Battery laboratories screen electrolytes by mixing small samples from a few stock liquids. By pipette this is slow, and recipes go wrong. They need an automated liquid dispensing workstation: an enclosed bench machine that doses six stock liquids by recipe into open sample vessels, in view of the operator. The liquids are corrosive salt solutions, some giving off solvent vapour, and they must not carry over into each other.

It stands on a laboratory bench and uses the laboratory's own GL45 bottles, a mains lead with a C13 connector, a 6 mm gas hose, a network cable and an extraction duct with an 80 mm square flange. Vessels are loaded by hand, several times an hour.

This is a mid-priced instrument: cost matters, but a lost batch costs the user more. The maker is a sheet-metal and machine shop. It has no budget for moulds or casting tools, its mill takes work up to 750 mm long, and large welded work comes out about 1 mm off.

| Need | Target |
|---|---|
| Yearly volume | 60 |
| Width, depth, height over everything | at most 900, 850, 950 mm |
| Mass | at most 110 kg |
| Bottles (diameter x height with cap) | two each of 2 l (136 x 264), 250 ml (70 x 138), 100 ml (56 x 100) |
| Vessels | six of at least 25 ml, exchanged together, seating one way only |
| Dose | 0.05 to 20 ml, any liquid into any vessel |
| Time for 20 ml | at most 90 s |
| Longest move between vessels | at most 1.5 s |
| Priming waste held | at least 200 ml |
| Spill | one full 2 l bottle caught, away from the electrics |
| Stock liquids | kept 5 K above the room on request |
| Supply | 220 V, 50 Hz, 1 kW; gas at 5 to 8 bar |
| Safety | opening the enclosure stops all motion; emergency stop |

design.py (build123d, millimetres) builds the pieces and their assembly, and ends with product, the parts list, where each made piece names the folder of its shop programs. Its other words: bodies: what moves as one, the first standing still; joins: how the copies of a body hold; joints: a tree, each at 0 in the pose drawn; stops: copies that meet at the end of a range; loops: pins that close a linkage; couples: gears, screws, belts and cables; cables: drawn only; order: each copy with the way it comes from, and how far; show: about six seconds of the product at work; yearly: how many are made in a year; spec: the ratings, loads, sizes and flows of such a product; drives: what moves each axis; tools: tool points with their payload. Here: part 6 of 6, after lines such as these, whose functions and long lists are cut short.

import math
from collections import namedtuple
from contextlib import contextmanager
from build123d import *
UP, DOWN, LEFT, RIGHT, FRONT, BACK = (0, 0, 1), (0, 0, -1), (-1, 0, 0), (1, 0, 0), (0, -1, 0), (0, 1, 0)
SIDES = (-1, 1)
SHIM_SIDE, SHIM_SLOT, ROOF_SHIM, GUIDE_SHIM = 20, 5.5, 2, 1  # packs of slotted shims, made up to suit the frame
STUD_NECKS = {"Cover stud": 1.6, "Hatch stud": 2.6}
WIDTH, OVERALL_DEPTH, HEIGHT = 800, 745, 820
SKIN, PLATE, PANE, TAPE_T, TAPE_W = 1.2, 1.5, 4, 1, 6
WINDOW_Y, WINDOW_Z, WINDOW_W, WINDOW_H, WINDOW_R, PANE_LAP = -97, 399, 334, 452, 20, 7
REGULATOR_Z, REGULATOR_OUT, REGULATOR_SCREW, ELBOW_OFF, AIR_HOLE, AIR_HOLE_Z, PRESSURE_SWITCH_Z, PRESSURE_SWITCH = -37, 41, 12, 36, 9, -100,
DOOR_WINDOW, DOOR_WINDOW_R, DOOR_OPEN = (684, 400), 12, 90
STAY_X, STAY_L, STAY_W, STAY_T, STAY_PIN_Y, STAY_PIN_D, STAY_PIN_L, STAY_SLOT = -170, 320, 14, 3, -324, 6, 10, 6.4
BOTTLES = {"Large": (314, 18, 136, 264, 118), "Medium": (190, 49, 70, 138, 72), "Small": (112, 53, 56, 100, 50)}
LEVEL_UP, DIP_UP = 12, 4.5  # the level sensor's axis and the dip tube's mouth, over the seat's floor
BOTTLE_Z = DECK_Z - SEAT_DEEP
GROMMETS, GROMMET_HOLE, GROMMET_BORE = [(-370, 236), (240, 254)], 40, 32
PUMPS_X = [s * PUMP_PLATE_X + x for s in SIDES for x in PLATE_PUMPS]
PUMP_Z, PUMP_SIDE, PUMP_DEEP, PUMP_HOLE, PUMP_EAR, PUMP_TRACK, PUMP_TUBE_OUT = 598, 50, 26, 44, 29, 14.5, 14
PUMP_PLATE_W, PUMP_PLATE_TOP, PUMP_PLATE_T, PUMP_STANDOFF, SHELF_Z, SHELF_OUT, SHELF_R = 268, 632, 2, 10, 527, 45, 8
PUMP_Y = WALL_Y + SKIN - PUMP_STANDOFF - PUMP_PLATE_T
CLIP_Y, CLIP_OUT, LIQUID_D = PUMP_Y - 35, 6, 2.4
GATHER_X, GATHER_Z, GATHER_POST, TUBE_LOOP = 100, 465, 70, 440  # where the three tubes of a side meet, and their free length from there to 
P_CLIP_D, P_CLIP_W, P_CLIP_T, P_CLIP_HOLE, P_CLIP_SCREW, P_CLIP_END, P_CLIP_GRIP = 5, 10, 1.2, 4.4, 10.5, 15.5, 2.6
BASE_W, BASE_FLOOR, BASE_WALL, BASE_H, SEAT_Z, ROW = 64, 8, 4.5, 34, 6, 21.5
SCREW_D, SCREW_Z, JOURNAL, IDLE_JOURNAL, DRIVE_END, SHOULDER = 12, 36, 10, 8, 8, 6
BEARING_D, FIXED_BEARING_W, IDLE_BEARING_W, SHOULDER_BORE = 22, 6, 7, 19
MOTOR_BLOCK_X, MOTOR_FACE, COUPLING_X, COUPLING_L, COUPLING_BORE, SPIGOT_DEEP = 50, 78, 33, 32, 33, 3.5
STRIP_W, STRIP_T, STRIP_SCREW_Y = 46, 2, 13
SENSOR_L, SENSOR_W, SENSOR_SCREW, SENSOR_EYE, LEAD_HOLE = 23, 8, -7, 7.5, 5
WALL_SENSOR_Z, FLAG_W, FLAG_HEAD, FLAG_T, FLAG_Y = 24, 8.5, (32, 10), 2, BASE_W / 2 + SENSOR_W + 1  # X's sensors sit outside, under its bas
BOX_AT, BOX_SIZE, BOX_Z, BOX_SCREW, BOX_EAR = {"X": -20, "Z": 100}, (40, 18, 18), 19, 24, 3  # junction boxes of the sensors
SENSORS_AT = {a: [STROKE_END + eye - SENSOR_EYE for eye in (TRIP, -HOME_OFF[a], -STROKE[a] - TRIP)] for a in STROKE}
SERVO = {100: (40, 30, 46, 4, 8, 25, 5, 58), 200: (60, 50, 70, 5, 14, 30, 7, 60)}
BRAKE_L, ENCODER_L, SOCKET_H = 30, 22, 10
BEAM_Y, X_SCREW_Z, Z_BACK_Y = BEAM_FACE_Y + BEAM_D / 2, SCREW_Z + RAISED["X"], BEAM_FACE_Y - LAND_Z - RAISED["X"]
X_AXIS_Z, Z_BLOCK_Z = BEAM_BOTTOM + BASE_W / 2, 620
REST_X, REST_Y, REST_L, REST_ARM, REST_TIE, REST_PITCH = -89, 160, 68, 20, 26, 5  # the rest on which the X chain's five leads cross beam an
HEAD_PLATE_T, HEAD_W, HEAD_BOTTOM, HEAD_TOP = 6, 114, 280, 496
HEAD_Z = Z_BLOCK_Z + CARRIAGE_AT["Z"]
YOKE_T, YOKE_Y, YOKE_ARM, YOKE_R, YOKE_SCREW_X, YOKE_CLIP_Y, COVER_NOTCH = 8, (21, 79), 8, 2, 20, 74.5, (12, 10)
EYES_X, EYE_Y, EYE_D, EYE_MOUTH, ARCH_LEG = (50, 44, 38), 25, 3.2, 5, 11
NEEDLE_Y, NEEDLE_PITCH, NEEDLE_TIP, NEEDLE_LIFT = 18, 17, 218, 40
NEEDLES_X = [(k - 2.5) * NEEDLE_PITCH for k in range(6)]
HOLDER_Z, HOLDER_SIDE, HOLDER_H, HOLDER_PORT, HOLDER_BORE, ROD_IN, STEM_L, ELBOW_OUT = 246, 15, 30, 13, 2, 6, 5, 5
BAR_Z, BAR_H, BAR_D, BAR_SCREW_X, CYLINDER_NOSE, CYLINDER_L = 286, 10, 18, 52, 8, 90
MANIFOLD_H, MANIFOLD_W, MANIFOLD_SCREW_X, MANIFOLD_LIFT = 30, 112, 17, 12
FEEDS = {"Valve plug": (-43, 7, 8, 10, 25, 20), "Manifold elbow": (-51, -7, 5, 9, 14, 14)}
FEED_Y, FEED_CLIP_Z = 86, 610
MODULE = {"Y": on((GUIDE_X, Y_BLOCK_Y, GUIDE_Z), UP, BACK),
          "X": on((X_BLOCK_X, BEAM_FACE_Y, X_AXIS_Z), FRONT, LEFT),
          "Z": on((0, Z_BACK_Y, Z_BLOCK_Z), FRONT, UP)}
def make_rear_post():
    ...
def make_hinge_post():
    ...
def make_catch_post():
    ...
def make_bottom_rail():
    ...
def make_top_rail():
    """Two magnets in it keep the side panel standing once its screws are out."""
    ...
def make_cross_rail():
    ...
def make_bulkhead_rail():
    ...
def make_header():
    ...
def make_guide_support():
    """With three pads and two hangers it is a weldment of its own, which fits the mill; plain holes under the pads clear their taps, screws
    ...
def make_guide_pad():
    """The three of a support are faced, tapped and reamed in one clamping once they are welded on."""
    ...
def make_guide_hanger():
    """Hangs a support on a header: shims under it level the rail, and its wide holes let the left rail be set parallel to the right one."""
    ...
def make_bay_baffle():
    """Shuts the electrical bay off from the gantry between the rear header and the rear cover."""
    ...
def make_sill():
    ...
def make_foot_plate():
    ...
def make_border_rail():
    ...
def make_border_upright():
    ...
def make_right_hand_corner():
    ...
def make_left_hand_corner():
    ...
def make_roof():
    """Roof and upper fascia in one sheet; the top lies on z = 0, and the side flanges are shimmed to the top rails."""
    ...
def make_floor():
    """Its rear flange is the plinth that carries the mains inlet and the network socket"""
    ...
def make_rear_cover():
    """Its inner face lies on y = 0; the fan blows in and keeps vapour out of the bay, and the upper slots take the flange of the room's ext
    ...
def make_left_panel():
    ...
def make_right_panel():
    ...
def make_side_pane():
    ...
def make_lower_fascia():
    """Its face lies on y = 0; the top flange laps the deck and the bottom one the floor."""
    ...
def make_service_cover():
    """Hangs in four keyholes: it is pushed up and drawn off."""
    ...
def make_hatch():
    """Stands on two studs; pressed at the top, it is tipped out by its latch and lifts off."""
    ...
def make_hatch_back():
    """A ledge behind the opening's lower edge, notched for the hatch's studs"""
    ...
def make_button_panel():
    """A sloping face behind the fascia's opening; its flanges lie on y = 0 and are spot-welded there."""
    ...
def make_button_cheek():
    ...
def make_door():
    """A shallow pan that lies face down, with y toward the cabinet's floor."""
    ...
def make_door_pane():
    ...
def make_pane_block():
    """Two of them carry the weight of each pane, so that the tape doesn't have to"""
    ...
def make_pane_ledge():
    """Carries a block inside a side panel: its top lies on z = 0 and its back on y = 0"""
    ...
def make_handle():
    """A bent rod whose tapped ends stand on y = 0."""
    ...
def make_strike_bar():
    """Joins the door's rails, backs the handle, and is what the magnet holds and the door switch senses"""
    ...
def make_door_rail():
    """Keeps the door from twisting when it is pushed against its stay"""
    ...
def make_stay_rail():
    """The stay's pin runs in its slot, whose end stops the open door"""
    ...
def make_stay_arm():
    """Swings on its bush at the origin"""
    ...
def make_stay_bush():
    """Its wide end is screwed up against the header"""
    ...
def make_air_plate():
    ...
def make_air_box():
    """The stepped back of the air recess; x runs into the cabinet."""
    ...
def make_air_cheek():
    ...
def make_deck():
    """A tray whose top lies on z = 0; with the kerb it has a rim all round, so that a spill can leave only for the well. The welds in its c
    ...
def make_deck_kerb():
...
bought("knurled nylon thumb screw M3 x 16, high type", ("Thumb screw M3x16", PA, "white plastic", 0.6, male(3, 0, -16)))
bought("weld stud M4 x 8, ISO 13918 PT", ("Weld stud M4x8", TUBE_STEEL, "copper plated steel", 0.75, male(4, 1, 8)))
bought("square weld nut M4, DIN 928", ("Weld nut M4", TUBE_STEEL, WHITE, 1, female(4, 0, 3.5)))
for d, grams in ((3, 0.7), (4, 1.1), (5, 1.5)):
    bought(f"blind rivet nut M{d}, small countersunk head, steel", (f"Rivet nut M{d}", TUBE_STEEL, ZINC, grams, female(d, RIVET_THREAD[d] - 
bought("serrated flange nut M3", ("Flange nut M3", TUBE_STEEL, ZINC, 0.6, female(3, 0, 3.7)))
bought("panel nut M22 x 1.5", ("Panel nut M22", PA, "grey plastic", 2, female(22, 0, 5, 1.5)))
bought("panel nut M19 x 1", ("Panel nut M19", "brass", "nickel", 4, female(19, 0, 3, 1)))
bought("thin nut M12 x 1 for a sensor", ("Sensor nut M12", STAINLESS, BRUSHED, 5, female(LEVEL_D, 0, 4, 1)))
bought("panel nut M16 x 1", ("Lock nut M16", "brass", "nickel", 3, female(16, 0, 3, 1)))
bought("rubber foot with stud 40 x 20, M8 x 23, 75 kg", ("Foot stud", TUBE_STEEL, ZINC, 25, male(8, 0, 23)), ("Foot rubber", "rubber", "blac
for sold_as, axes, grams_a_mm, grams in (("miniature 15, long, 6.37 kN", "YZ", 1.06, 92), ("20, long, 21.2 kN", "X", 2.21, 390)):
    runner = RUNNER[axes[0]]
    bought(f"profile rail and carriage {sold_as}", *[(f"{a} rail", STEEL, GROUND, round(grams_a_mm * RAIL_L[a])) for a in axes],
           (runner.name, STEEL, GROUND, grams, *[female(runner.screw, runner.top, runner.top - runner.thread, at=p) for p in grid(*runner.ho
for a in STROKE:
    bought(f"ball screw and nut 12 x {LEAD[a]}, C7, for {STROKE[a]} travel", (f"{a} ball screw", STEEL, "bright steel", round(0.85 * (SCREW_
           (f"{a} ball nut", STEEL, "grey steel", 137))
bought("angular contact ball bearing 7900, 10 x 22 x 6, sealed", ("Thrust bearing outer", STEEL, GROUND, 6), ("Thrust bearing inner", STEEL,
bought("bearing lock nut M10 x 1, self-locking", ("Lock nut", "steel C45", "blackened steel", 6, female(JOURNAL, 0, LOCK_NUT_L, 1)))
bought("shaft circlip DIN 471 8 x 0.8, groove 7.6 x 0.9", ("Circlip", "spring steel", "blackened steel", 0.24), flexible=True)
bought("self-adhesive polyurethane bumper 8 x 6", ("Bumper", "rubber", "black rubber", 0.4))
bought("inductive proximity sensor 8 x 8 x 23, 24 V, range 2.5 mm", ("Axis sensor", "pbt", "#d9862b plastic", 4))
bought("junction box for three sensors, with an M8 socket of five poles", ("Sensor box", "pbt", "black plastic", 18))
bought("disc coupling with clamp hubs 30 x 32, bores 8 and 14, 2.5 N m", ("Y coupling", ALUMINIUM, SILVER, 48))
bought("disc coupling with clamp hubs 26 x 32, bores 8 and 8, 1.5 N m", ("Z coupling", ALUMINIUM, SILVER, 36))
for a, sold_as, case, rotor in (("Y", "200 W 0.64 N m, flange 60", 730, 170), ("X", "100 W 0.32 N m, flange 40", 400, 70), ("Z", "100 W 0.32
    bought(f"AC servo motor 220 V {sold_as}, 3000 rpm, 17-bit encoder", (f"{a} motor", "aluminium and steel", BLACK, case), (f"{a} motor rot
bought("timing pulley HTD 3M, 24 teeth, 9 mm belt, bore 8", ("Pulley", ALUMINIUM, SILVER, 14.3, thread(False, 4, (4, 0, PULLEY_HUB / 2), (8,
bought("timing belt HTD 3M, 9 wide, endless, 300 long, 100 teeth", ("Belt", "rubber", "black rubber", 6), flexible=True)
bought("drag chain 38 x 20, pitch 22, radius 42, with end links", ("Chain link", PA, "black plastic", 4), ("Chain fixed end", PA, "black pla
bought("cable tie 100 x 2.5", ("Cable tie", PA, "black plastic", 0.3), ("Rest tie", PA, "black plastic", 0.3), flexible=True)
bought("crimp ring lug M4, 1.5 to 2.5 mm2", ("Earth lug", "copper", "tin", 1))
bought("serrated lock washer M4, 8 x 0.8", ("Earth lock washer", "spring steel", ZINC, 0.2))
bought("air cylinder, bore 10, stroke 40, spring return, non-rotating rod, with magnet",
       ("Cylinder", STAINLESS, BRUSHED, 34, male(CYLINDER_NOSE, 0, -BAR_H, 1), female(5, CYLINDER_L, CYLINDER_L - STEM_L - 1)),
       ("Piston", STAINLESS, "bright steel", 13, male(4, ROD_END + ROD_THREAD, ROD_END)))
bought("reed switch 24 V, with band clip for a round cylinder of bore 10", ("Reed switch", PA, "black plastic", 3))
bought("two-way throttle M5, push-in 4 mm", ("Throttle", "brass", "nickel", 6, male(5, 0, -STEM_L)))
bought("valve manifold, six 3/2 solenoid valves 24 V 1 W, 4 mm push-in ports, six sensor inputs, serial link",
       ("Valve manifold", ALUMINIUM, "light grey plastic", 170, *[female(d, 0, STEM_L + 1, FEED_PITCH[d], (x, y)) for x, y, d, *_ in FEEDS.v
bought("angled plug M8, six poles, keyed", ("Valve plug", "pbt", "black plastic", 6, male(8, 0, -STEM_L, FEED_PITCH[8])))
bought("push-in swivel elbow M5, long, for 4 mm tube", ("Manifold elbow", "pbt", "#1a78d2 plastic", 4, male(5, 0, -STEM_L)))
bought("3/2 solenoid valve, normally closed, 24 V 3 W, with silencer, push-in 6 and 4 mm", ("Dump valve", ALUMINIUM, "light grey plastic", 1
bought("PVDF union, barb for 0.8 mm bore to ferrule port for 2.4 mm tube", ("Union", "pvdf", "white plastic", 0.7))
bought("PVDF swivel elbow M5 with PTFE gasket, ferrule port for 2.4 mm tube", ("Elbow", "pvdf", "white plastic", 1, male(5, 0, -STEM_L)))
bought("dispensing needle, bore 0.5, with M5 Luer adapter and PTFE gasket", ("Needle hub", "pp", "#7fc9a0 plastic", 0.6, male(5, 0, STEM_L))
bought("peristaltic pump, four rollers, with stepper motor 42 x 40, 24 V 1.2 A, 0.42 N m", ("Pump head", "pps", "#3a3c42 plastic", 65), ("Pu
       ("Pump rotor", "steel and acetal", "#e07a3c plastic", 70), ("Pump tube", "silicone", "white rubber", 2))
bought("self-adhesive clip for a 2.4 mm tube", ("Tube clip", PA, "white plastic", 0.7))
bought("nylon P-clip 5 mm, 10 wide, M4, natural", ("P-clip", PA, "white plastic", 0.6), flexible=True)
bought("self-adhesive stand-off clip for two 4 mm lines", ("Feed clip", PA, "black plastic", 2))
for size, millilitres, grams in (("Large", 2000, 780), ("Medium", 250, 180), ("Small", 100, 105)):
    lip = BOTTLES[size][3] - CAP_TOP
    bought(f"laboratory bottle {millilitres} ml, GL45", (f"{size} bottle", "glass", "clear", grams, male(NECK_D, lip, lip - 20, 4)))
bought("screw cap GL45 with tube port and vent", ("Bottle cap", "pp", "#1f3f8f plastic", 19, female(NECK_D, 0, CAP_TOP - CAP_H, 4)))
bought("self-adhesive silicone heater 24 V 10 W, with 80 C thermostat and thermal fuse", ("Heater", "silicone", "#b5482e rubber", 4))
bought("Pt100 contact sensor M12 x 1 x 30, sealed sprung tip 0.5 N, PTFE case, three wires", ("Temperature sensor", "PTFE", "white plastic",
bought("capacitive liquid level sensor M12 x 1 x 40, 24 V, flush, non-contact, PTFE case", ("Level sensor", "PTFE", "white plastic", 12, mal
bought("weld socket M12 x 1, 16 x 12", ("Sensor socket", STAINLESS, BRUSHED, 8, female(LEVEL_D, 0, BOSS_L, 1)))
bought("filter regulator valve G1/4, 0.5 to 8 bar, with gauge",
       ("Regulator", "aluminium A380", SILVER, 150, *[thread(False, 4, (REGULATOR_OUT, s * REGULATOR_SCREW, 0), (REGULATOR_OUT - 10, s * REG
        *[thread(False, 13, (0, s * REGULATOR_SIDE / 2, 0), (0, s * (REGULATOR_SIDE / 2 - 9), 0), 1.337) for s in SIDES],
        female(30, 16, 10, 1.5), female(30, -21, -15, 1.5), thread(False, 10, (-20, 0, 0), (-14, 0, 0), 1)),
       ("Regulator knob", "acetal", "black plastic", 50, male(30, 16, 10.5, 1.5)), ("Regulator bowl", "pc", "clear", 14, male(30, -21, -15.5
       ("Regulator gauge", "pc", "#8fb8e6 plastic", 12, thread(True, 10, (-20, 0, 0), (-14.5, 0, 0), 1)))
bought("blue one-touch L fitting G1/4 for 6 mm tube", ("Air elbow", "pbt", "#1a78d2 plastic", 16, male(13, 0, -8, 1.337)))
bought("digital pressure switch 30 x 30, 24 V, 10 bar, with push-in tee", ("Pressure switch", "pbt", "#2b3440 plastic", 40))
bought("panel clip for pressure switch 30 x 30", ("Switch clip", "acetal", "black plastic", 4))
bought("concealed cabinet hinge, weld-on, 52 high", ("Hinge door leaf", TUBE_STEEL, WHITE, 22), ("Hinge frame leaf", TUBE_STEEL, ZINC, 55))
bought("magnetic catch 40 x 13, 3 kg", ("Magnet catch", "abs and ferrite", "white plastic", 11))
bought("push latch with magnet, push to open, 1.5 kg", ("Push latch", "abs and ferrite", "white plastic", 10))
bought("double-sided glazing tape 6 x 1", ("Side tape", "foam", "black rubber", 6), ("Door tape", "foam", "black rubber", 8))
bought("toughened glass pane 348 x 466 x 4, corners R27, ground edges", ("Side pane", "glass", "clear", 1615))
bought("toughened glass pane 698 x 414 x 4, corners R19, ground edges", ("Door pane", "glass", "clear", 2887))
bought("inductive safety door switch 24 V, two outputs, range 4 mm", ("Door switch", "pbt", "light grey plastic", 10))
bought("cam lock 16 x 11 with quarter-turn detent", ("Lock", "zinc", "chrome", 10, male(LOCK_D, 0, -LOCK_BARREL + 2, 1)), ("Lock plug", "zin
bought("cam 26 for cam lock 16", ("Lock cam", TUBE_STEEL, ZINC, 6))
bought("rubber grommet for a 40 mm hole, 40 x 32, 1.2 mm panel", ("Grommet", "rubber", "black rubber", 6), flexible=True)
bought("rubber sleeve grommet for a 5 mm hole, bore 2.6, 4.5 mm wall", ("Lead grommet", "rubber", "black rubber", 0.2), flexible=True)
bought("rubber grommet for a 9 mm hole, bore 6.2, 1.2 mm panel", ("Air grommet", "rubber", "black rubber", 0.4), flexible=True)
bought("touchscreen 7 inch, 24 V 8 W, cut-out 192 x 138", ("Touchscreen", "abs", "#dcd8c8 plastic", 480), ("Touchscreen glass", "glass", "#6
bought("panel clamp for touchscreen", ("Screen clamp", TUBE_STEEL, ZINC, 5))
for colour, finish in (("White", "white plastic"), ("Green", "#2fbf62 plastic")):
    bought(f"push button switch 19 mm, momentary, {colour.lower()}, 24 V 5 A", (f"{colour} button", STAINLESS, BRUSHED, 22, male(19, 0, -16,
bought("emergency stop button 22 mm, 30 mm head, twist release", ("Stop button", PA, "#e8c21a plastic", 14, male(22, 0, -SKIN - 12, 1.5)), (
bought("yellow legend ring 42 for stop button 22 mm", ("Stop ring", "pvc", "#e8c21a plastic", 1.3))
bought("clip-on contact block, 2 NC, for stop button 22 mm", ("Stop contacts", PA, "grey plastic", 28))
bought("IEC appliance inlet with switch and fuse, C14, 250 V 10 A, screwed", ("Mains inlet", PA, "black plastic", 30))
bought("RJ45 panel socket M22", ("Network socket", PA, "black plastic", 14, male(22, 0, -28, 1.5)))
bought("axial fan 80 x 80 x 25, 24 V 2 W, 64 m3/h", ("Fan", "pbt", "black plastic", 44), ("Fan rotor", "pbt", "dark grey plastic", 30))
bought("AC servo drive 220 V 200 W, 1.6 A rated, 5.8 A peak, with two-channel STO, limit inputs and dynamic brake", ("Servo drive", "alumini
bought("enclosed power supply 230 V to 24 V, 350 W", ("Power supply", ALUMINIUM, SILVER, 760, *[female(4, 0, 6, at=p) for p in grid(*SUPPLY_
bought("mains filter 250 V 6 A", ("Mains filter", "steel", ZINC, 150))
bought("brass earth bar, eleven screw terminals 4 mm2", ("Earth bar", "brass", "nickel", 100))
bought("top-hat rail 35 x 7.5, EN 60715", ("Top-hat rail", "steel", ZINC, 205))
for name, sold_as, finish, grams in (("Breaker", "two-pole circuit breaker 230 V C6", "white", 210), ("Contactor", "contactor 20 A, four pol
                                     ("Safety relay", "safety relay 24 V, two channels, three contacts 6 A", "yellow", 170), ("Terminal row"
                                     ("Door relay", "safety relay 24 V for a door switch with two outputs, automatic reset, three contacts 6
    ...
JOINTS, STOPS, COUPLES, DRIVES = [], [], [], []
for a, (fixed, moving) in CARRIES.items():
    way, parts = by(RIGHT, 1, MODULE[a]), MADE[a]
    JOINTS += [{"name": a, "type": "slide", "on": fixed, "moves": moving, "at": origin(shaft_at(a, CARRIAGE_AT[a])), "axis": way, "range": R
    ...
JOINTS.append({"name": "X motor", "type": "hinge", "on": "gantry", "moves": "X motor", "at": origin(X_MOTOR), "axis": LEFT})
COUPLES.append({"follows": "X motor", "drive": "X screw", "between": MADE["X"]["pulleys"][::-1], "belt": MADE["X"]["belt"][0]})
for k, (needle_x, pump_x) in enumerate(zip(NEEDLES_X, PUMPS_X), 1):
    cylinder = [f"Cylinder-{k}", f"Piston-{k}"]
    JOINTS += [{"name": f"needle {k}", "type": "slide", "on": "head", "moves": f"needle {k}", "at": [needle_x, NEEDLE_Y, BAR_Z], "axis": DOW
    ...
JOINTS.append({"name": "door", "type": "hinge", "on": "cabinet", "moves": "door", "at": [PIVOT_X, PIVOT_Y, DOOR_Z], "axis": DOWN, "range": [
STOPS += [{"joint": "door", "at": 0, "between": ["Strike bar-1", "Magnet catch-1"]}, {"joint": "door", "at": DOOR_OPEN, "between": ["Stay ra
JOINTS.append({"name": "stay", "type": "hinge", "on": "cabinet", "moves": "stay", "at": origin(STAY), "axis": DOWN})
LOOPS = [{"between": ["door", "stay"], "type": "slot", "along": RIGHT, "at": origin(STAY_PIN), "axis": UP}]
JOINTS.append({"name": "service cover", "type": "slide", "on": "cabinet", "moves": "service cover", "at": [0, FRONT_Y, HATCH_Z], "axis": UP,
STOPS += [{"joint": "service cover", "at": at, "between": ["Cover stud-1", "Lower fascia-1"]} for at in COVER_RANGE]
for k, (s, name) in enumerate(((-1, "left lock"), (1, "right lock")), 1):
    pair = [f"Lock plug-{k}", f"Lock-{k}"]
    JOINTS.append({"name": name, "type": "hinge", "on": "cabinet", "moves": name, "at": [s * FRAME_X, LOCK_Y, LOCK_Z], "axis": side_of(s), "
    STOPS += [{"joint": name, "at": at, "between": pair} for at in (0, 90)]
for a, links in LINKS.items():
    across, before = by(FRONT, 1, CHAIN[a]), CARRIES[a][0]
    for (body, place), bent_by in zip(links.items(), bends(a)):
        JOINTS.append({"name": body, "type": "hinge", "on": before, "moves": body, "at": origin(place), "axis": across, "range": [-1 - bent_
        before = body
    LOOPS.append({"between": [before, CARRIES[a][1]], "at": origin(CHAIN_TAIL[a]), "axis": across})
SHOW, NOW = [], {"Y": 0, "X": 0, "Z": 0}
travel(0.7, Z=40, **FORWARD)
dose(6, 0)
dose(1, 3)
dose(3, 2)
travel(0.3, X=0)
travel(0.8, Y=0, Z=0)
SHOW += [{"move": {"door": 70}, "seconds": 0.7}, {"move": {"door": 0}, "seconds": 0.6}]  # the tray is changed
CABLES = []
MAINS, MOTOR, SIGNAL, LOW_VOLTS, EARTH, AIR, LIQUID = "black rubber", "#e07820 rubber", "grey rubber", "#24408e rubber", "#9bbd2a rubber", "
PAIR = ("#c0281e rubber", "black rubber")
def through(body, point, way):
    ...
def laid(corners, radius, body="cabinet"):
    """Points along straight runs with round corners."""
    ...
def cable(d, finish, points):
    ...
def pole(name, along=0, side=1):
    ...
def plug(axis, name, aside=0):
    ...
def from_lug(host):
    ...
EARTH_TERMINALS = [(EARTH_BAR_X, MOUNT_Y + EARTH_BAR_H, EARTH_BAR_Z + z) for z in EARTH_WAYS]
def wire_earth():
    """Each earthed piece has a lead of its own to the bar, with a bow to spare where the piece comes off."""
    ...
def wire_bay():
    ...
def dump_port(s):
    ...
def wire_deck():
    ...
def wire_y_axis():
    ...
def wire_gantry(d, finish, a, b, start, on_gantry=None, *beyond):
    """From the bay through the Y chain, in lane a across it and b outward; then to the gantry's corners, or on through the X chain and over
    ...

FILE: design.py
def wire_moving_axes():
    off_rest, crossing = REST_Y - REST_L / 2 - 4, 108  # the Z motor's cables dip in front of the rest, and the other leads cross over them
    for k, (name, finish) in enumerate((("motor", MOTOR), ("encoder", SIGNAL))):
        at = origin(X_MOTOR * Pos(0, SERVO[100][0] / 2 + SOCKET_H, -socket_at(100)[k]))
        y = at[1] + 24 + 6 * k
        wire_gantry(5, finish, -2.7 - 5.4 * k, 3, plug("X", name), lambda x, *_: [(x, y, at[2]), (at[0], y, at[2]), at])
        socket = (-8, Z_BACK_Y - SCREW_Z - SERVO[100][0] / 2 - SOCKET_H / 2, Z_BLOCK_Z + MOTOR_FACE + socket_at(100, True)[k])
        wire_gantry(5, finish, 2.7 + 5.4 * k, 3, plug("Z", name), None, k, lambda x, z: [(x, off_rest, z), *[(x, y, z - REST_PITCH) for y in (crossing - 4, FEED_Y)], (x, *socket[1:]), socket])
    for axis, box in SENSOR_BOX.items():
        for k, u in enumerate(SENSORS_AT[axis]):
            end = BOX_AT[axis] - BOX_SIZE[0] / 2
            if axis == "X":  # side by side along the wall, behind the flag's track
                out, z = BASE_W / 2 + 1.6 + 2.5 * k, BOX_Z - 7.5
                way = [(u, out, WALL_SENSOR_Z - SENSOR_W / 2), (u, out, z), (end, out, z)]
            else:
                out, z = BASE_W / 2 + 9 + 2.6 * k, BASE_FLOOR + SENSOR_W / 2
                way = [(u, ROW + SENSOR_W / 2, z), (u, out, z), (end, out, z + 1)]
            cable(2.4, SIGNAL, laid([origin(MODULE[axis] * Pos(p)) for p in way], 7.5, CARRIES[axis][0]))
    x_box, z_box = [[origin(box * Pos(0, 0, BOX_SIZE[2] + out)) for out in (18, 0)] for box in SENSOR_BOX.values()]
    wire_gantry(4, SIGNAL, 0.5, -2.5, plug("X", "limits"), lambda x, y, z: [(x, y, z), (x_box[0][0], y, z), *x_box])
    wire_gantry(4, SIGNAL, -4.5, -2.5, plug("Z", "limits"), None, -1, lambda x, z: [(x, crossing, z), (*z_box[0][:2], z), *z_box])
    bar, lug = EARTH_TERMINALS[-1], from_lug("X trough-1")
    wire_gantry(2.6, EARTH, 5, -2.5, [bar, (bar[0], 290, bar[2]), (-308, 290, bar[2]), (-308, 290, 460)], lambda x, y, z: [(x, y, z), (lug[1][0] - 40, y, z), *lug[::-1]])
    for name, a, rest_lane, finish, start in (("Valve plug", 9.5, 2, SIGNAL, pole("Terminal row", 31)), ("Manifold elbow", -9.5, -2, AIR, dump_port(1))):
        *_, out, leg = FEEDS[name]
        (x, climb, _), bottom = origin(feed_at(name) * Pos(leg, 0, out)), HEAD_Z - 100
        wire_gantry(4, finish, a, -2.5, start, None, rest_lane, lambda turn, z: [(turn, crossing, z), (x, FEED_Y, z), (x, FEED_Y, bottom), (x, climb, bottom), (x, climb, bottom + 18)],
                    [origin(feed_at(name) * Pos(leg + along, 0, out)) for along in (12, -PUSH_IN)])


def lay_tubes():
    """Each liquid runs from its bottle's floor through cap and pump to a clip on the shelf. The three tubes of a side are clamped together on a post and on the head's yoke,
    and hang between the two in one loop, which stays over the caps; past the yoke's clip an arch gives each tube the length for its needle's dip."""
    y, port, shelf, edge = PUMP_Y - PUMP_TUBE_OUT, PUMP_Z - PUMP_LEG - UNION_L + PORT_DEEP, SHELF_Z + CLIP_OUT, PUMP_Y - SHELF_OUT - 11
    for k, ((size, x, bottle_y), pump, needle) in enumerate(zip(SOURCES, PUMPS_X, NEEDLES_X), 1):
        s, n = math.copysign(1, x), list(BOTTLES).index(size)
        top, inward, front = BOTTLE_Z + BOTTLES[size][3], side_of(-s), NEEDLE_Y - HOLDER_SIDE / 2 - ELBOW_OUT
        suction, delivery = [[(leg, y, port), (leg, y, shelf), (leg, edge, shelf), (leg, edge, shelf - 18)] for leg in (pump + s * PUMP_TRACK, pump - s * PUMP_TRACK)]
        cable(LIQUID_D, LIQUID, [through("cabinet", (x, bottle_y, z), UP) for z in (BOTTLE_Z + DIP_UP, top + 15)] + laid(suction[::-1], 11))
        lane = Vector(s * (P_CLIP_D - LIQUID_D) / 2, 0, 0).rotate(Axis.Z, -s * 120 * n)
        post, clip = [(at[s] * Pos(0, 0, P_CLIP_UP)).position + lane for at in (GATHER, YOKE_CLIP)]
        eye, grip, span = Vector(s * EYES_X[n], EYE_Y, HEAD_TOP + YOKE_T), Vector(UP) * P_CLIP_W / 2, Vector(clip.X - post.X, clip.Y - post.Y)
        hang = (post.Z + clip.Z - P_CLIP_W + math.pi * span.length / 2 - TUBE_LOOP) / 2
        swag = [(((delivery[0][0] + post.X) / 2, post.Y, GATHER_Z + 15 + 10 * n), inward), ((post.X + s * 14, post.Y, GATHER_Z + 22 + 4 * n), inward)] * (n < 2)
        loop = [(post + grip, DOWN), (post - grip, DOWN), ((post.X, post.Y, hang), DOWN), (Vector(post.X, post.Y, hang - span.length / 2) + span / 2, span)]
        arch, leg = Vector(eye.X - clip.X, eye.Y - clip.Y), eye.Z + ARCH_LEG
        head = [((clip.X, clip.Y, hang), UP), (clip - grip, UP), ((clip.X, clip.Y, leg), UP), (Vector(clip.X, clip.Y, leg + arch.length / 2) + arch / 2, arch),
                *[((eye.X, eye.Y, z), DOWN) for z in (leg, HEAD_TOP)], *[((eye.X, front, HEAD_Z + z), DOWN) for z in (MANIFOLD_H / 2 + 3, -MANIFOLD_H / 2)], ((needle, front, BAR_Z + 20), DOWN)]
        cable(LIQUID_D, LIQUID, laid(delivery, 11) + [through("cabinet", *p) for p in swag + loop] + [through("head", *p) for p in head]
              + [through(f"needle {k}", (needle, front, HOLDER_Z + HOLDER_PORT + 9 - PORT_DEEP), DOWN)])
        valve, cap = HEAD_Z - MANIFOLD_H / 2, BAR_Z + BAR_H + CYLINDER_L
        cable(4, AIR, [through("head", (needle, NEEDLE_Y, z), DOWN) for z in (valve + PUSH_IN, cap + THROTTLE_H - PUSH_IN)])
        reed = (NEEDLE_Y - (CYLINDER_D + REED_T) / 2, BAR_Z + BAR_H + PISTON_Z + (PISTON_L + REED_L) / 2)
        for side, finish in zip(SIDES, PAIR):
            lead, aside = needle + side, needle + 7 + side
            cable(1.2, finish, laid([(lead, *reed), (lead, reed[0], reed[1] + 4), (aside, reed[0], cap + 8), (aside, NEEDLE_Y, valve - 8), (aside, NEEDLE_Y, valve)], 5, "head"))


for work in (wire_bay, wire_deck, wire_earth, wire_y_axis, wire_moving_axes, lay_tubes):
    work()
AIR_PORTS = [origin(elbow * Pos(ELBOW_LEG - 2, 0, ELBOW_OFF - REGULATOR_SIDE / 2)) for elbow in PLACES["Air elbow"]]
FLOWS = [{"of": "air", "bar": 6, "in": AIR_PORTS[1], "out": AIR_PORTS[0], "bore": 4},
         {"of": "water", "bar": 1, **{end: origin(union * Pos(0, 0, 2 - UNION_L)) for end, union in zip(("in", "out"), PLACES["Union"])}, "bore": 0.5},
         {"of": "water", "bar": 1, "in": origin(PLACES["Elbow"][0] * Pos(0, 8, ELBOW_OUT)), "out": [NEEDLES_X[0], NEEDLE_Y, NEEDLE_TIP + 1], "bore": 0.5}]

if __name__ == "__main__":
    def copies(name, piece):
        return [place * piece for place in PLACES[name]]

    assembly = Compound(children=[
        *copies("Bottom rail", make_bottom_rail()),  # Bottom rail
        *copies("Rear post", make_rear_post()),  # Rear post
        *copies("Catch post", make_catch_post()),  # Catch post
        *copies("Cross rail", make_cross_rail()),  # Cross rail
        *copies("Hinge post", make_hinge_post()),  # Hinge post
        *copies("Bulkhead rail", make_bulkhead_rail()),  # Bulkhead rail
        *copies("Header", make_header()),  # Header
        *copies("Bay baffle", make_bay_baffle()),  # Bay baffle
        *copies("Top rail", make_top_rail()),  # Top rail
        *copies("Sill", make_sill()),  # Sill
        *copies("Foot plate", make_foot_plate()),  # Foot plate
        *copies("Weld nut M4", make_weld_nut()),  # Weld nut M4
        *copies("Weld stud M4x8", make_weld_stud(4, 8)),  # Weld stud M4x8
        *copies("Earth lock washer", make_earth_lock_washer()),  # Earth lock washer
        *copies("Earth lug", make_earth_lug()),  # Earth lug
        *copies("Nut M4", make_nut(7, 4, 3.2)),  # Nut M4
        *copies("Rivet nut M3", make_rivet_nut(3)),  # Rivet nut M3
        *copies("Rivet nut M4", make_rivet_nut(4)),  # Rivet nut M4
        *copies("Rivet nut M5", make_rivet_nut(5)),  # Rivet nut M5
        *copies("Panel magnet", make_magnet()),  # Panel magnet
        *copies("Push latch", make_push_latch()),  # Push latch
        *copies("Button screw M3x10", make_button_screw(3, 10)),  # Button screw M3x10
        *copies("Floor", make_floor()),  # Floor
        *copies("Clinch nut M4", make_clinch_nut(4)),  # Clinch nut M4
        *copies("Clinch nut M3", make_clinch_nut(3)),  # Clinch nut M3
        *copies("Mains inlet", make_inlet()),  # Mains inlet
        *copies("Countersunk screw M3x8", make_countersunk_screw(3, 8)),  # Countersunk screw M3x8
        *copies("Network socket", make_network_socket()),  # Network socket
        *copies("Panel nut M22", make_nut(27, 22, 5)),  # Panel nut M22
        *copies("Earth stud", make_earth_stud()),  # Earth stud
        *copies("Button screw M4x10", make_button_screw(4, 10)),  # Button screw M4x10
        *copies("Foot stud", make_foot_stud()),  # Foot stud
        *copies("Foot rubber", make_foot_rubber()),  # Foot rubber
        *copies("Deck", make_deck()),  # Deck
        *copies("Well", make_well()),  # Well
        *copies("Waste plate", make_waste_plate()),  # Waste plate
        *copies("Deck kerb", make_deck_kerb()),  # Deck kerb
        *copies("Tray pin", make_tray_pin()),  # Tray pin
        *copies("Tray key pin", make_tray_key_pin()),  # Tray key pin
        *copies("Large drain", make_large_drain()),  # Large drain
        *copies("Left medium drain", make_left_medium_drain()),  # Left medium drain
        *copies("Small drain", make_small_drain()),  # Small drain
        *copies("Right medium drain", make_right_medium_drain()),  # Right medium drain
        *copies("Large seat", make_large_seat()),  # Large seat
        *copies("Sensor socket", make_sensor_socket()),  # Sensor socket
        *copies("Medium seat", make_medium_seat()),  # Medium seat
        *copies("Small seat", make_small_seat()),  # Small seat
        *copies("Heater", make_heater()),  # Heater
        *copies("Level sensor", make_level_sensor()),  # Level sensor
        *copies("Sensor nut M12", make_nut(17, LEVEL_D, 4)),  # Sensor nut M12
        *copies("Temperature sensor", make_temperature_sensor()),  # Temperature sensor
        *copies("Bulkhead", make_bulkhead()),  # Bulkhead
        *copies("Standoff M4x10", make_standoff(4, 10)),  # Standoff M4x10
        *copies("Standoff M4x12", make_standoff(4, 12)),  # Standoff M4x12
        *copies("Standoff M3x10", make_standoff(3, 10)),  # Standoff M3x10
        *copies("Grommet", make_grommet(GROMMET_BORE, GROMMET_HOLE, SKIN, 2.2)),  # Grommet
        *copies("Large washer M4", make_large_washer(4)),  # Large washer M4
        *copies("Button screw M4x12", make_button_screw(4, 12)),  # Button screw M4x12
        *copies("Button screw M4x6", make_button_screw(4, 6)),  # Button screw M4x6
        *copies("Dump valve", make_dump_valve()),  # Dump valve
        *copies("Cap screw M3x25", make_cap_screw(3, 25)),  # Cap screw M3x25
        *copies("Pump plate", make_pump_plate()),  # Pump plate
        *copies("Pump head", make_pump_head()),  # Pump head
        *copies("Pump motor", make_pump_motor()),  # Pump motor
        *copies("Pump tube", make_pump_tube()),  # Pump tube
        *copies("Pump rotor", make_pump_rotor()),  # Pump rotor
        *copies("Union", make_union()),  # Union
        *copies("Button screw M3x8", make_button_screw(3, 8)),  # Button screw M3x8
        *copies("Tube clip", make_tube_clip()),  # Tube clip
        *copies("Button screw M4x8", make_button_screw(4, 8)),  # Button screw M4x8
        *copies("Tube post", make_tube_post()),  # Tube post
        *copies("P-clip", make_p_clip()),  # P-clip
        *copies("Washer M4", make_washer()),  # Washer M4
        *copies("Guide shim", make_shim(GUIDE_SHIM)),  # Guide shim
        *copies("Guide support", make_guide_support()),  # Guide support
        *copies("Guide hanger", make_guide_hanger()),  # Guide hanger
        *copies("Guide pad", make_guide_pad()),  # Guide pad
        *copies("Dowel", make_dowel()),  # Dowel
        *copies("Large washer M5", make_large_washer(5)),  # Large washer M5
        *copies("Cap screw M5x16", make_cap_screw(5, 16)),  # Cap screw M5x16
        *copies("Y base", make_y_base()),  # Y base
        *copies("Lead grommet", make_grommet(2.6, LEAD_HOLE, BASE_WALL, 1)),  # Lead grommet
        *copies("Y rail", make_rail("Y")),  # Y rail
        *copies("Cap screw M3x10", make_cap_screw(3, 10)),  # Cap screw M3x10
        *copies("Runner", make_runner("Y")),  # Runner
        *copies("Axis sensor", make_axis_sensor()),  # Axis sensor
        *copies("Carriage", make_carriage()),  # Carriage
        *copies("Cap screw M5x12", make_cap_screw(5, 12)),  # Cap screw M5x12
        *copies("Y ball screw", make_ball_screw("Y")),  # Y ball screw
        *copies("Y ball nut", make_ball_nut()),  # Y ball nut
        *copies("Cap screw M4x16", make_cap_screw(4, 16)),  # Cap screw M4x16
        *copies("Fixed block", make_fixed_block()),  # Fixed block
        *copies("Bumper", make_bumper()),  # Bumper
        *copies("Idle block", make_idle_block()),  # Idle block
        *copies("Cap screw M4x40", make_cap_screw(4, 40)),  # Cap screw M4x40
        *copies("Thrust bearing outer", make_outer_ring(13.8, FIXED_BEARING_W)),  # Thrust bearing outer
        *copies("Thrust bearing inner", make_inner_ring(JOURNAL, 13.8, FIXED_BEARING_W)),  # Thrust bearing inner
        *copies("Bearing cap", make_bearing_cap()),  # Bearing cap
        *copies("Cap screw M3x8", make_cap_screw(3, 8)),  # Cap screw M3x8
        *copies("Lock nut", make_lock_nut()),  # Lock nut
        *copies("Idle bearing outer", make_outer_ring(12.5, IDLE_BEARING_W)),  # Idle bearing outer
        *copies("Idle bearing inner", make_inner_ring(IDLE_JOURNAL, 12.5, IDLE_BEARING_W)),  # Idle bearing inner
        *copies("Circlip", make_circlip()),  # Circlip
        *copies("Y motor block", make_y_motor_block()),  # Y motor block
        *copies("Cap screw M4x10", make_cap_screw(4, 10)),  # Cap screw M4x10
        *copies("Y strip", make_y_strip()),  # Y strip
        *copies("Y motor", make_servo(200)),  # Y motor
        *copies("Y motor rotor", make_servo_rotor(200)),  # Y motor rotor
        *copies("Y coupling", make_coupling(30, SERVO[200][4])),  # Y coupling
        *copies("Saddle", make_saddle()),  # Saddle
        *copies("Rail bed", make_rail_bed()),  # Rail bed
        *copies("Saddle block", make_saddle_block()),  # Saddle block
        *copies("Beam", make_beam()),  # Beam
        *copies("X base", make_x_base()),  # X base
        *copies("Sensor box", make_sensor_box()),  # Sensor box
        *copies("Button screw M3x6", make_button_screw(3, 6)),  # Button screw M3x6
        *copies("X rail", make_rail("X")),  # X rail
        *copies("Cap screw M5x14", make_cap_screw(5, 14)),  # Cap screw M5x14
        *copies("X runner", make_runner("X")),  # X runner
        *copies("X carriage", make_x_carriage()),  # X carriage
        *copies("X flag", make_x_flag()),  # X flag
        *copies("Cap screw M5x25", make_cap_screw(5, 25)),  # Cap screw M5x25
        *copies("X ball screw", make_ball_screw("X")),  # X ball screw
        *copies("X ball nut", make_ball_nut()),  # X ball nut
        *copies("X fixed block", make_x_fixed_block()),  # X fixed block
        *copies("X idle block", make_x_idle_block()),  # X idle block
        *copies("Cap screw M4x8", make_cap_screw(4, 8)),  # Cap screw M4x8
        *copies("X strip", make_x_strip()),  # X strip
        *copies("Motor angle", make_motor_angle()),  # Motor angle
        *copies("X motor", make_servo(100)),  # X motor
        *copies("X motor rotor", make_servo_rotor(100)),  # X motor rotor
        *copies("Nyloc nut M4", make_nyloc_nut()),  # Nyloc nut M4
        *copies("Pulley", make_pulley()),  # Pulley
        *copies("Set screw M4x4", make_set_screw()),  # Set screw M4x4
        *copies("Belt", make_belt()),  # Belt
        *copies("Belt guard", make_belt_guard()),  # Belt guard
        *copies("Z base", make_z_base()),  # Z base
        *copies("Z rail", make_rail("Z")),  # Z rail
        *copies("Z ball screw", make_ball_screw("Z")),  # Z ball screw
        *copies("Z ball nut", make_ball_nut()),  # Z ball nut
        *copies("Z motor block", make_z_motor_block()),  # Z motor block
        *copies("Z strip", make_z_strip()),  # Z strip
        *copies("Feed clip", make_feed_clip()),  # Feed clip
        *copies("Z motor", make_servo(100, brake=True)),  # Z motor
        *copies("Z motor rotor", make_servo_rotor(100)),  # Z motor rotor
        *copies("Z coupling", make_coupling(26, SERVO[100][4])),  # Z coupling
        *copies("Cap screw M4x12", make_cap_screw(4, 12)),  # Cap screw M4x12
        *copies("Head plate", make_head_plate()),  # Head plate
        *copies("Tube yoke", make_tube_yoke()),  # Tube yoke
        *copies("Button screw M3x16", make_button_screw(3, 16)),  # Button screw M3x16
        *copies("Cylinder bar", make_cylinder_bar()),  # Cylinder bar
        *copies("Cylinder", make_cylinder()),  # Cylinder
        *copies("Piston", make_piston()),  # Piston
        *copies("Reed switch", make_reed_switch()),  # Reed switch
        *copies("Throttle", make_throttle()),  # Throttle
        *copies("Thin nut M4", make_nut(7, 4, 2)),  # Thin nut M4
        *copies("Needle holder", make_needle_holder()),  # Needle holder
        *copies("Elbow", make_elbow()),  # Elbow
        *copies("Needle hub", make_needle_hub()),  # Needle hub
        *copies("Needle", make_needle()),  # Needle
        *copies("Valve manifold", make_manifold()),  # Valve manifold
        *copies("Manifold elbow", make_feed("Manifold elbow")),  # Manifold elbow
        *copies("Valve plug", make_feed("Valve plug")),  # Valve plug
        *copies("Cap screw M3x16", make_cap_screw(3, 16)),  # Cap screw M3x16
        *copies("Head cover", make_head_cover()),  # Head cover
        *copies("X trough", make_x_trough()),  # X trough
        *copies("Chain fixed end", make_chain_end(eye_at=0)),  # Chain fixed end
        *copies("Countersunk screw M3x10", make_countersunk_screw(3, 10)),  # Countersunk screw M3x10
        *copies("Flange nut M3", make_flange_nut()),  # Flange nut M3
        *copies("Cable tie", make_cable_tie()),  # Cable tie
        *copies("Rest tie", make_cable_tie(0, STRIP_T + REST_PITCH)),  # Rest tie
        *copies("X chain bracket", make_x_chain_bracket()),  # X chain bracket
        *copies("Chain moving end", make_chain_end(pin_at=0)),  # Chain moving end
        *copies("Y trough", make_y_trough()),  # Y trough
        *copies("Y chain bracket", make_y_chain_bracket()),  # Y chain bracket
        *copies("Chain link", make_chain_link()),  # Chain link
        *copies("Mounting plate", make_mounting_plate()),  # Mounting plate
        *copies("Power supply", make_power_supply()),  # Power supply
        *copies("Servo drive", make_servo_drive()),  # Servo drive
        *copies("Mains filter", make_mains_filter()),  # Mains filter
        *copies("Earth bar", make_earth_bar()),  # Earth bar
        *copies("Top-hat rail", make_top_hat_rail()),  # Top-hat rail
        *copies("Breaker", make_control("Breaker")),  # Breaker
        *copies("Contactor", make_control("Contactor")),  # Contactor
        *copies("Safety relay", make_control("Safety relay")),  # Safety relay
        *copies("Door relay", make_control("Door relay")),  # Door relay
        *copies("Terminal row", make_control("Terminal row")),  # Terminal row
        *copies("Heater relays", make_control("Heater relays")),  # Heater relays
        *copies("Temperature module", make_control("Temperature module")),  # Temperature module
        *copies("PLC extension", make_control("PLC extension")),  # PLC extension
        *copies("PLC", make_control("PLC")),  # PLC
        *copies("Pump board", make_pump_board()),  # Pump board
        *copies("Loom bridge", make_loom_bridge()),  # Loom bridge
        *copies("Lower fascia", make_lower_fascia()),  # Lower fascia
        *copies("Button panel", make_button_panel()),  # Button panel
        *copies("Button cheek", make_button_cheek()),  # Button cheek
        *copies("Hatch back", make_hatch_back()),  # Hatch back
        *copies("White button", make_button_body()),  # White button
        *copies("White button cap", make_button_cap()),  # White button cap
        *copies("Panel nut M19", make_nut(22, 19, 3)),  # Panel nut M19
        *copies("Green button", make_button_body()),  # Green button
        *copies("Green button cap", make_button_cap()),  # Green button cap

        *copies("Stop ring", make_stop_ring()),  # Stop ring
        *copies("Stop button", make_stop_body()),  # Stop button
        *copies("Stop button head", make_stop_head()),  # Stop button head
        *copies("Stop contacts", make_stop_contacts()),  # Stop contacts
        *copies("Roof", make_roof()),  # Roof
        *copies("Touchscreen", make_screen_case()),  # Touchscreen
        *copies("Touchscreen glass", make_screen_glass()),  # Touchscreen glass
        *copies("Touchscreen display", make_display()),  # Touchscreen display
        *copies("Screen clamp", make_screen_clamp()),  # Screen clamp
        *copies("Roof shim", make_shim(ROOF_SHIM)),  # Roof shim
        *copies("Hatch", make_hatch()),  # Hatch
        *copies("Hatch stud", make_headed_stud(STUD_NECKS["Hatch stud"])),  # Hatch stud
        *copies("Service cover", make_service_cover()),  # Service cover
        *copies("Cover stud", make_headed_stud(STUD_NECKS["Cover stud"])),  # Cover stud
        *copies("Magnet catch", make_catch()),  # Magnet catch
        *copies("Door switch", make_catch(gap=1.5)),  # Door switch
        *copies("Waste box", make_waste_box()),  # Waste box
        *copies("Small bottle", make_bottle("Small")),  # Small bottle
        *copies("Bottle cap", make_bottle_cap()),  # Bottle cap
        *copies("Medium bottle", make_bottle("Medium")),  # Medium bottle
        *copies("Large bottle", make_bottle("Large")),  # Large bottle
        *copies("Tray base", make_tray_base()),  # Tray base
        *copies("Tray", make_tray()),  # Tray
        *copies("Thumb screw M3x16", make_thumb_screw(16)),  # Thumb screw M3x16
        *copies("Tray knob", make_tray_knob()),  # Tray knob
        *copies("Sample cup", make_sample_cup()),  # Sample cup
        *copies("Door", make_door()),  # Door
        *copies("Hinge door leaf", make_door_leaf()),  # Hinge door leaf
        *copies("Hinge frame leaf", make_frame_leaf()),  # Hinge frame leaf
        *copies("Door rail", make_door_rail()),  # Door rail
        *copies("Stay rail", make_stay_rail()),  # Stay rail
        *copies("Strike bar", make_strike_bar()),  # Strike bar
        *copies("Pane block", make_pane_block()),  # Pane block
        *copies("Door tape", make_tape(*DOOR_WINDOW, DOOR_WINDOW_R)),  # Door tape
        *copies("Door pane", make_door_pane()),  # Door pane
        *copies("Handle", make_handle()),  # Handle
        *copies("Cap screw M4x25", make_cap_screw(4, 25)),  # Cap screw M4x25
        *copies("Stay arm", make_stay_arm()),  # Stay arm
        *copies("Stay pin", make_dowel(STAY_PIN_D, STAY_PIN_L)),  # Stay pin
        *copies("Stay bush", make_stay_bush()),  # Stay bush
        *copies("Button screw M4x20", make_button_screw(4, 20)),  # Button screw M4x20
        *copies("Left panel", make_left_panel()),  # Left panel
        *copies("Pane ledge", make_pane_ledge()),  # Pane ledge
        *copies("Side tape", make_tape(WINDOW_W, WINDOW_H, WINDOW_R)),  # Side tape
        *copies("Side pane", make_side_pane()),  # Side pane
        *copies("Lock", make_lock_body()),  # Lock
        *copies("Lock plug", make_lock_plug()),  # Lock plug
        *copies("Lock nut M16", make_nut(19, 16, 3)),  # Lock nut M16
        *copies("Lock cam", make_lock_cam()),  # Lock cam
        *copies("Button screw M3x5", make_button_screw(3, 5)),  # Button screw M3x5
        *copies("Left-hand corner", make_left_hand_corner()),  # Left-hand corner
        *copies("Border rail", make_border_rail()),  # Border rail
        *copies("Right-hand corner", make_right_hand_corner()),  # Right-hand corner
        *copies("Border upright", make_border_upright()),  # Border upright
        *copies("Right panel", make_right_panel()),  # Right panel
        *copies("Air plate", make_air_plate()),  # Air plate
        *copies("Air box", make_air_box()),  # Air box
        *copies("Air cheek", make_air_cheek()),  # Air cheek
        *copies("Air grommet", make_grommet(6.2, AIR_HOLE, SKIN, 1.5)),  # Air grommet
        *copies("Regulator", make_regulator_body()),  # Regulator
        *copies("Regulator knob", make_regulator_knob()),  # Regulator knob
        *copies("Regulator bowl", make_regulator_bowl()),  # Regulator bowl
        *copies("Regulator gauge", make_regulator_gauge()),  # Regulator gauge
        *copies("Air elbow", make_air_elbow()),  # Air elbow
        *copies("Pressure switch", make_pressure_switch()),  # Pressure switch
        *copies("Switch clip", make_switch_clip()),  # Switch clip
        *copies("Rear cover", make_rear_cover()),  # Rear cover
        *copies("Fan", make_fan_frame()),  # Fan
        *copies("Fan rotor", make_fan_rotor()),  # Fan rotor
    ])

product = {
    "name": "Six-channel liquid dispenser",
    "yearly": 60,
    "pieces": PIECES,
    "bodies": BODIES,
    "joins": JOINS,
    "joints": JOINTS,
    "stops": STOPS,
    "couples": COUPLES,
    "loops": LOOPS,
    "drives": DRIVES,
    "tools": [{"on": "Needle-3", "at": [NEEDLES_X[2], NEEDLE_Y, NEEDLE_TIP], "payload_kg": 0.2}],  # an estimate: the liquid in the head and the pull of the tubes
    "cables": CABLES,
    "order": BENCHES[0],
    "show": SHOW,
    "spec": {"size": [WIDTH, OVERALL_DEPTH, HEIGHT], "grams": 90000, "volts": 220, "watts": 1000, "hot": {f"Heater-{k}": 80 for k in range(1, 7)}, "flows": FLOWS},
}
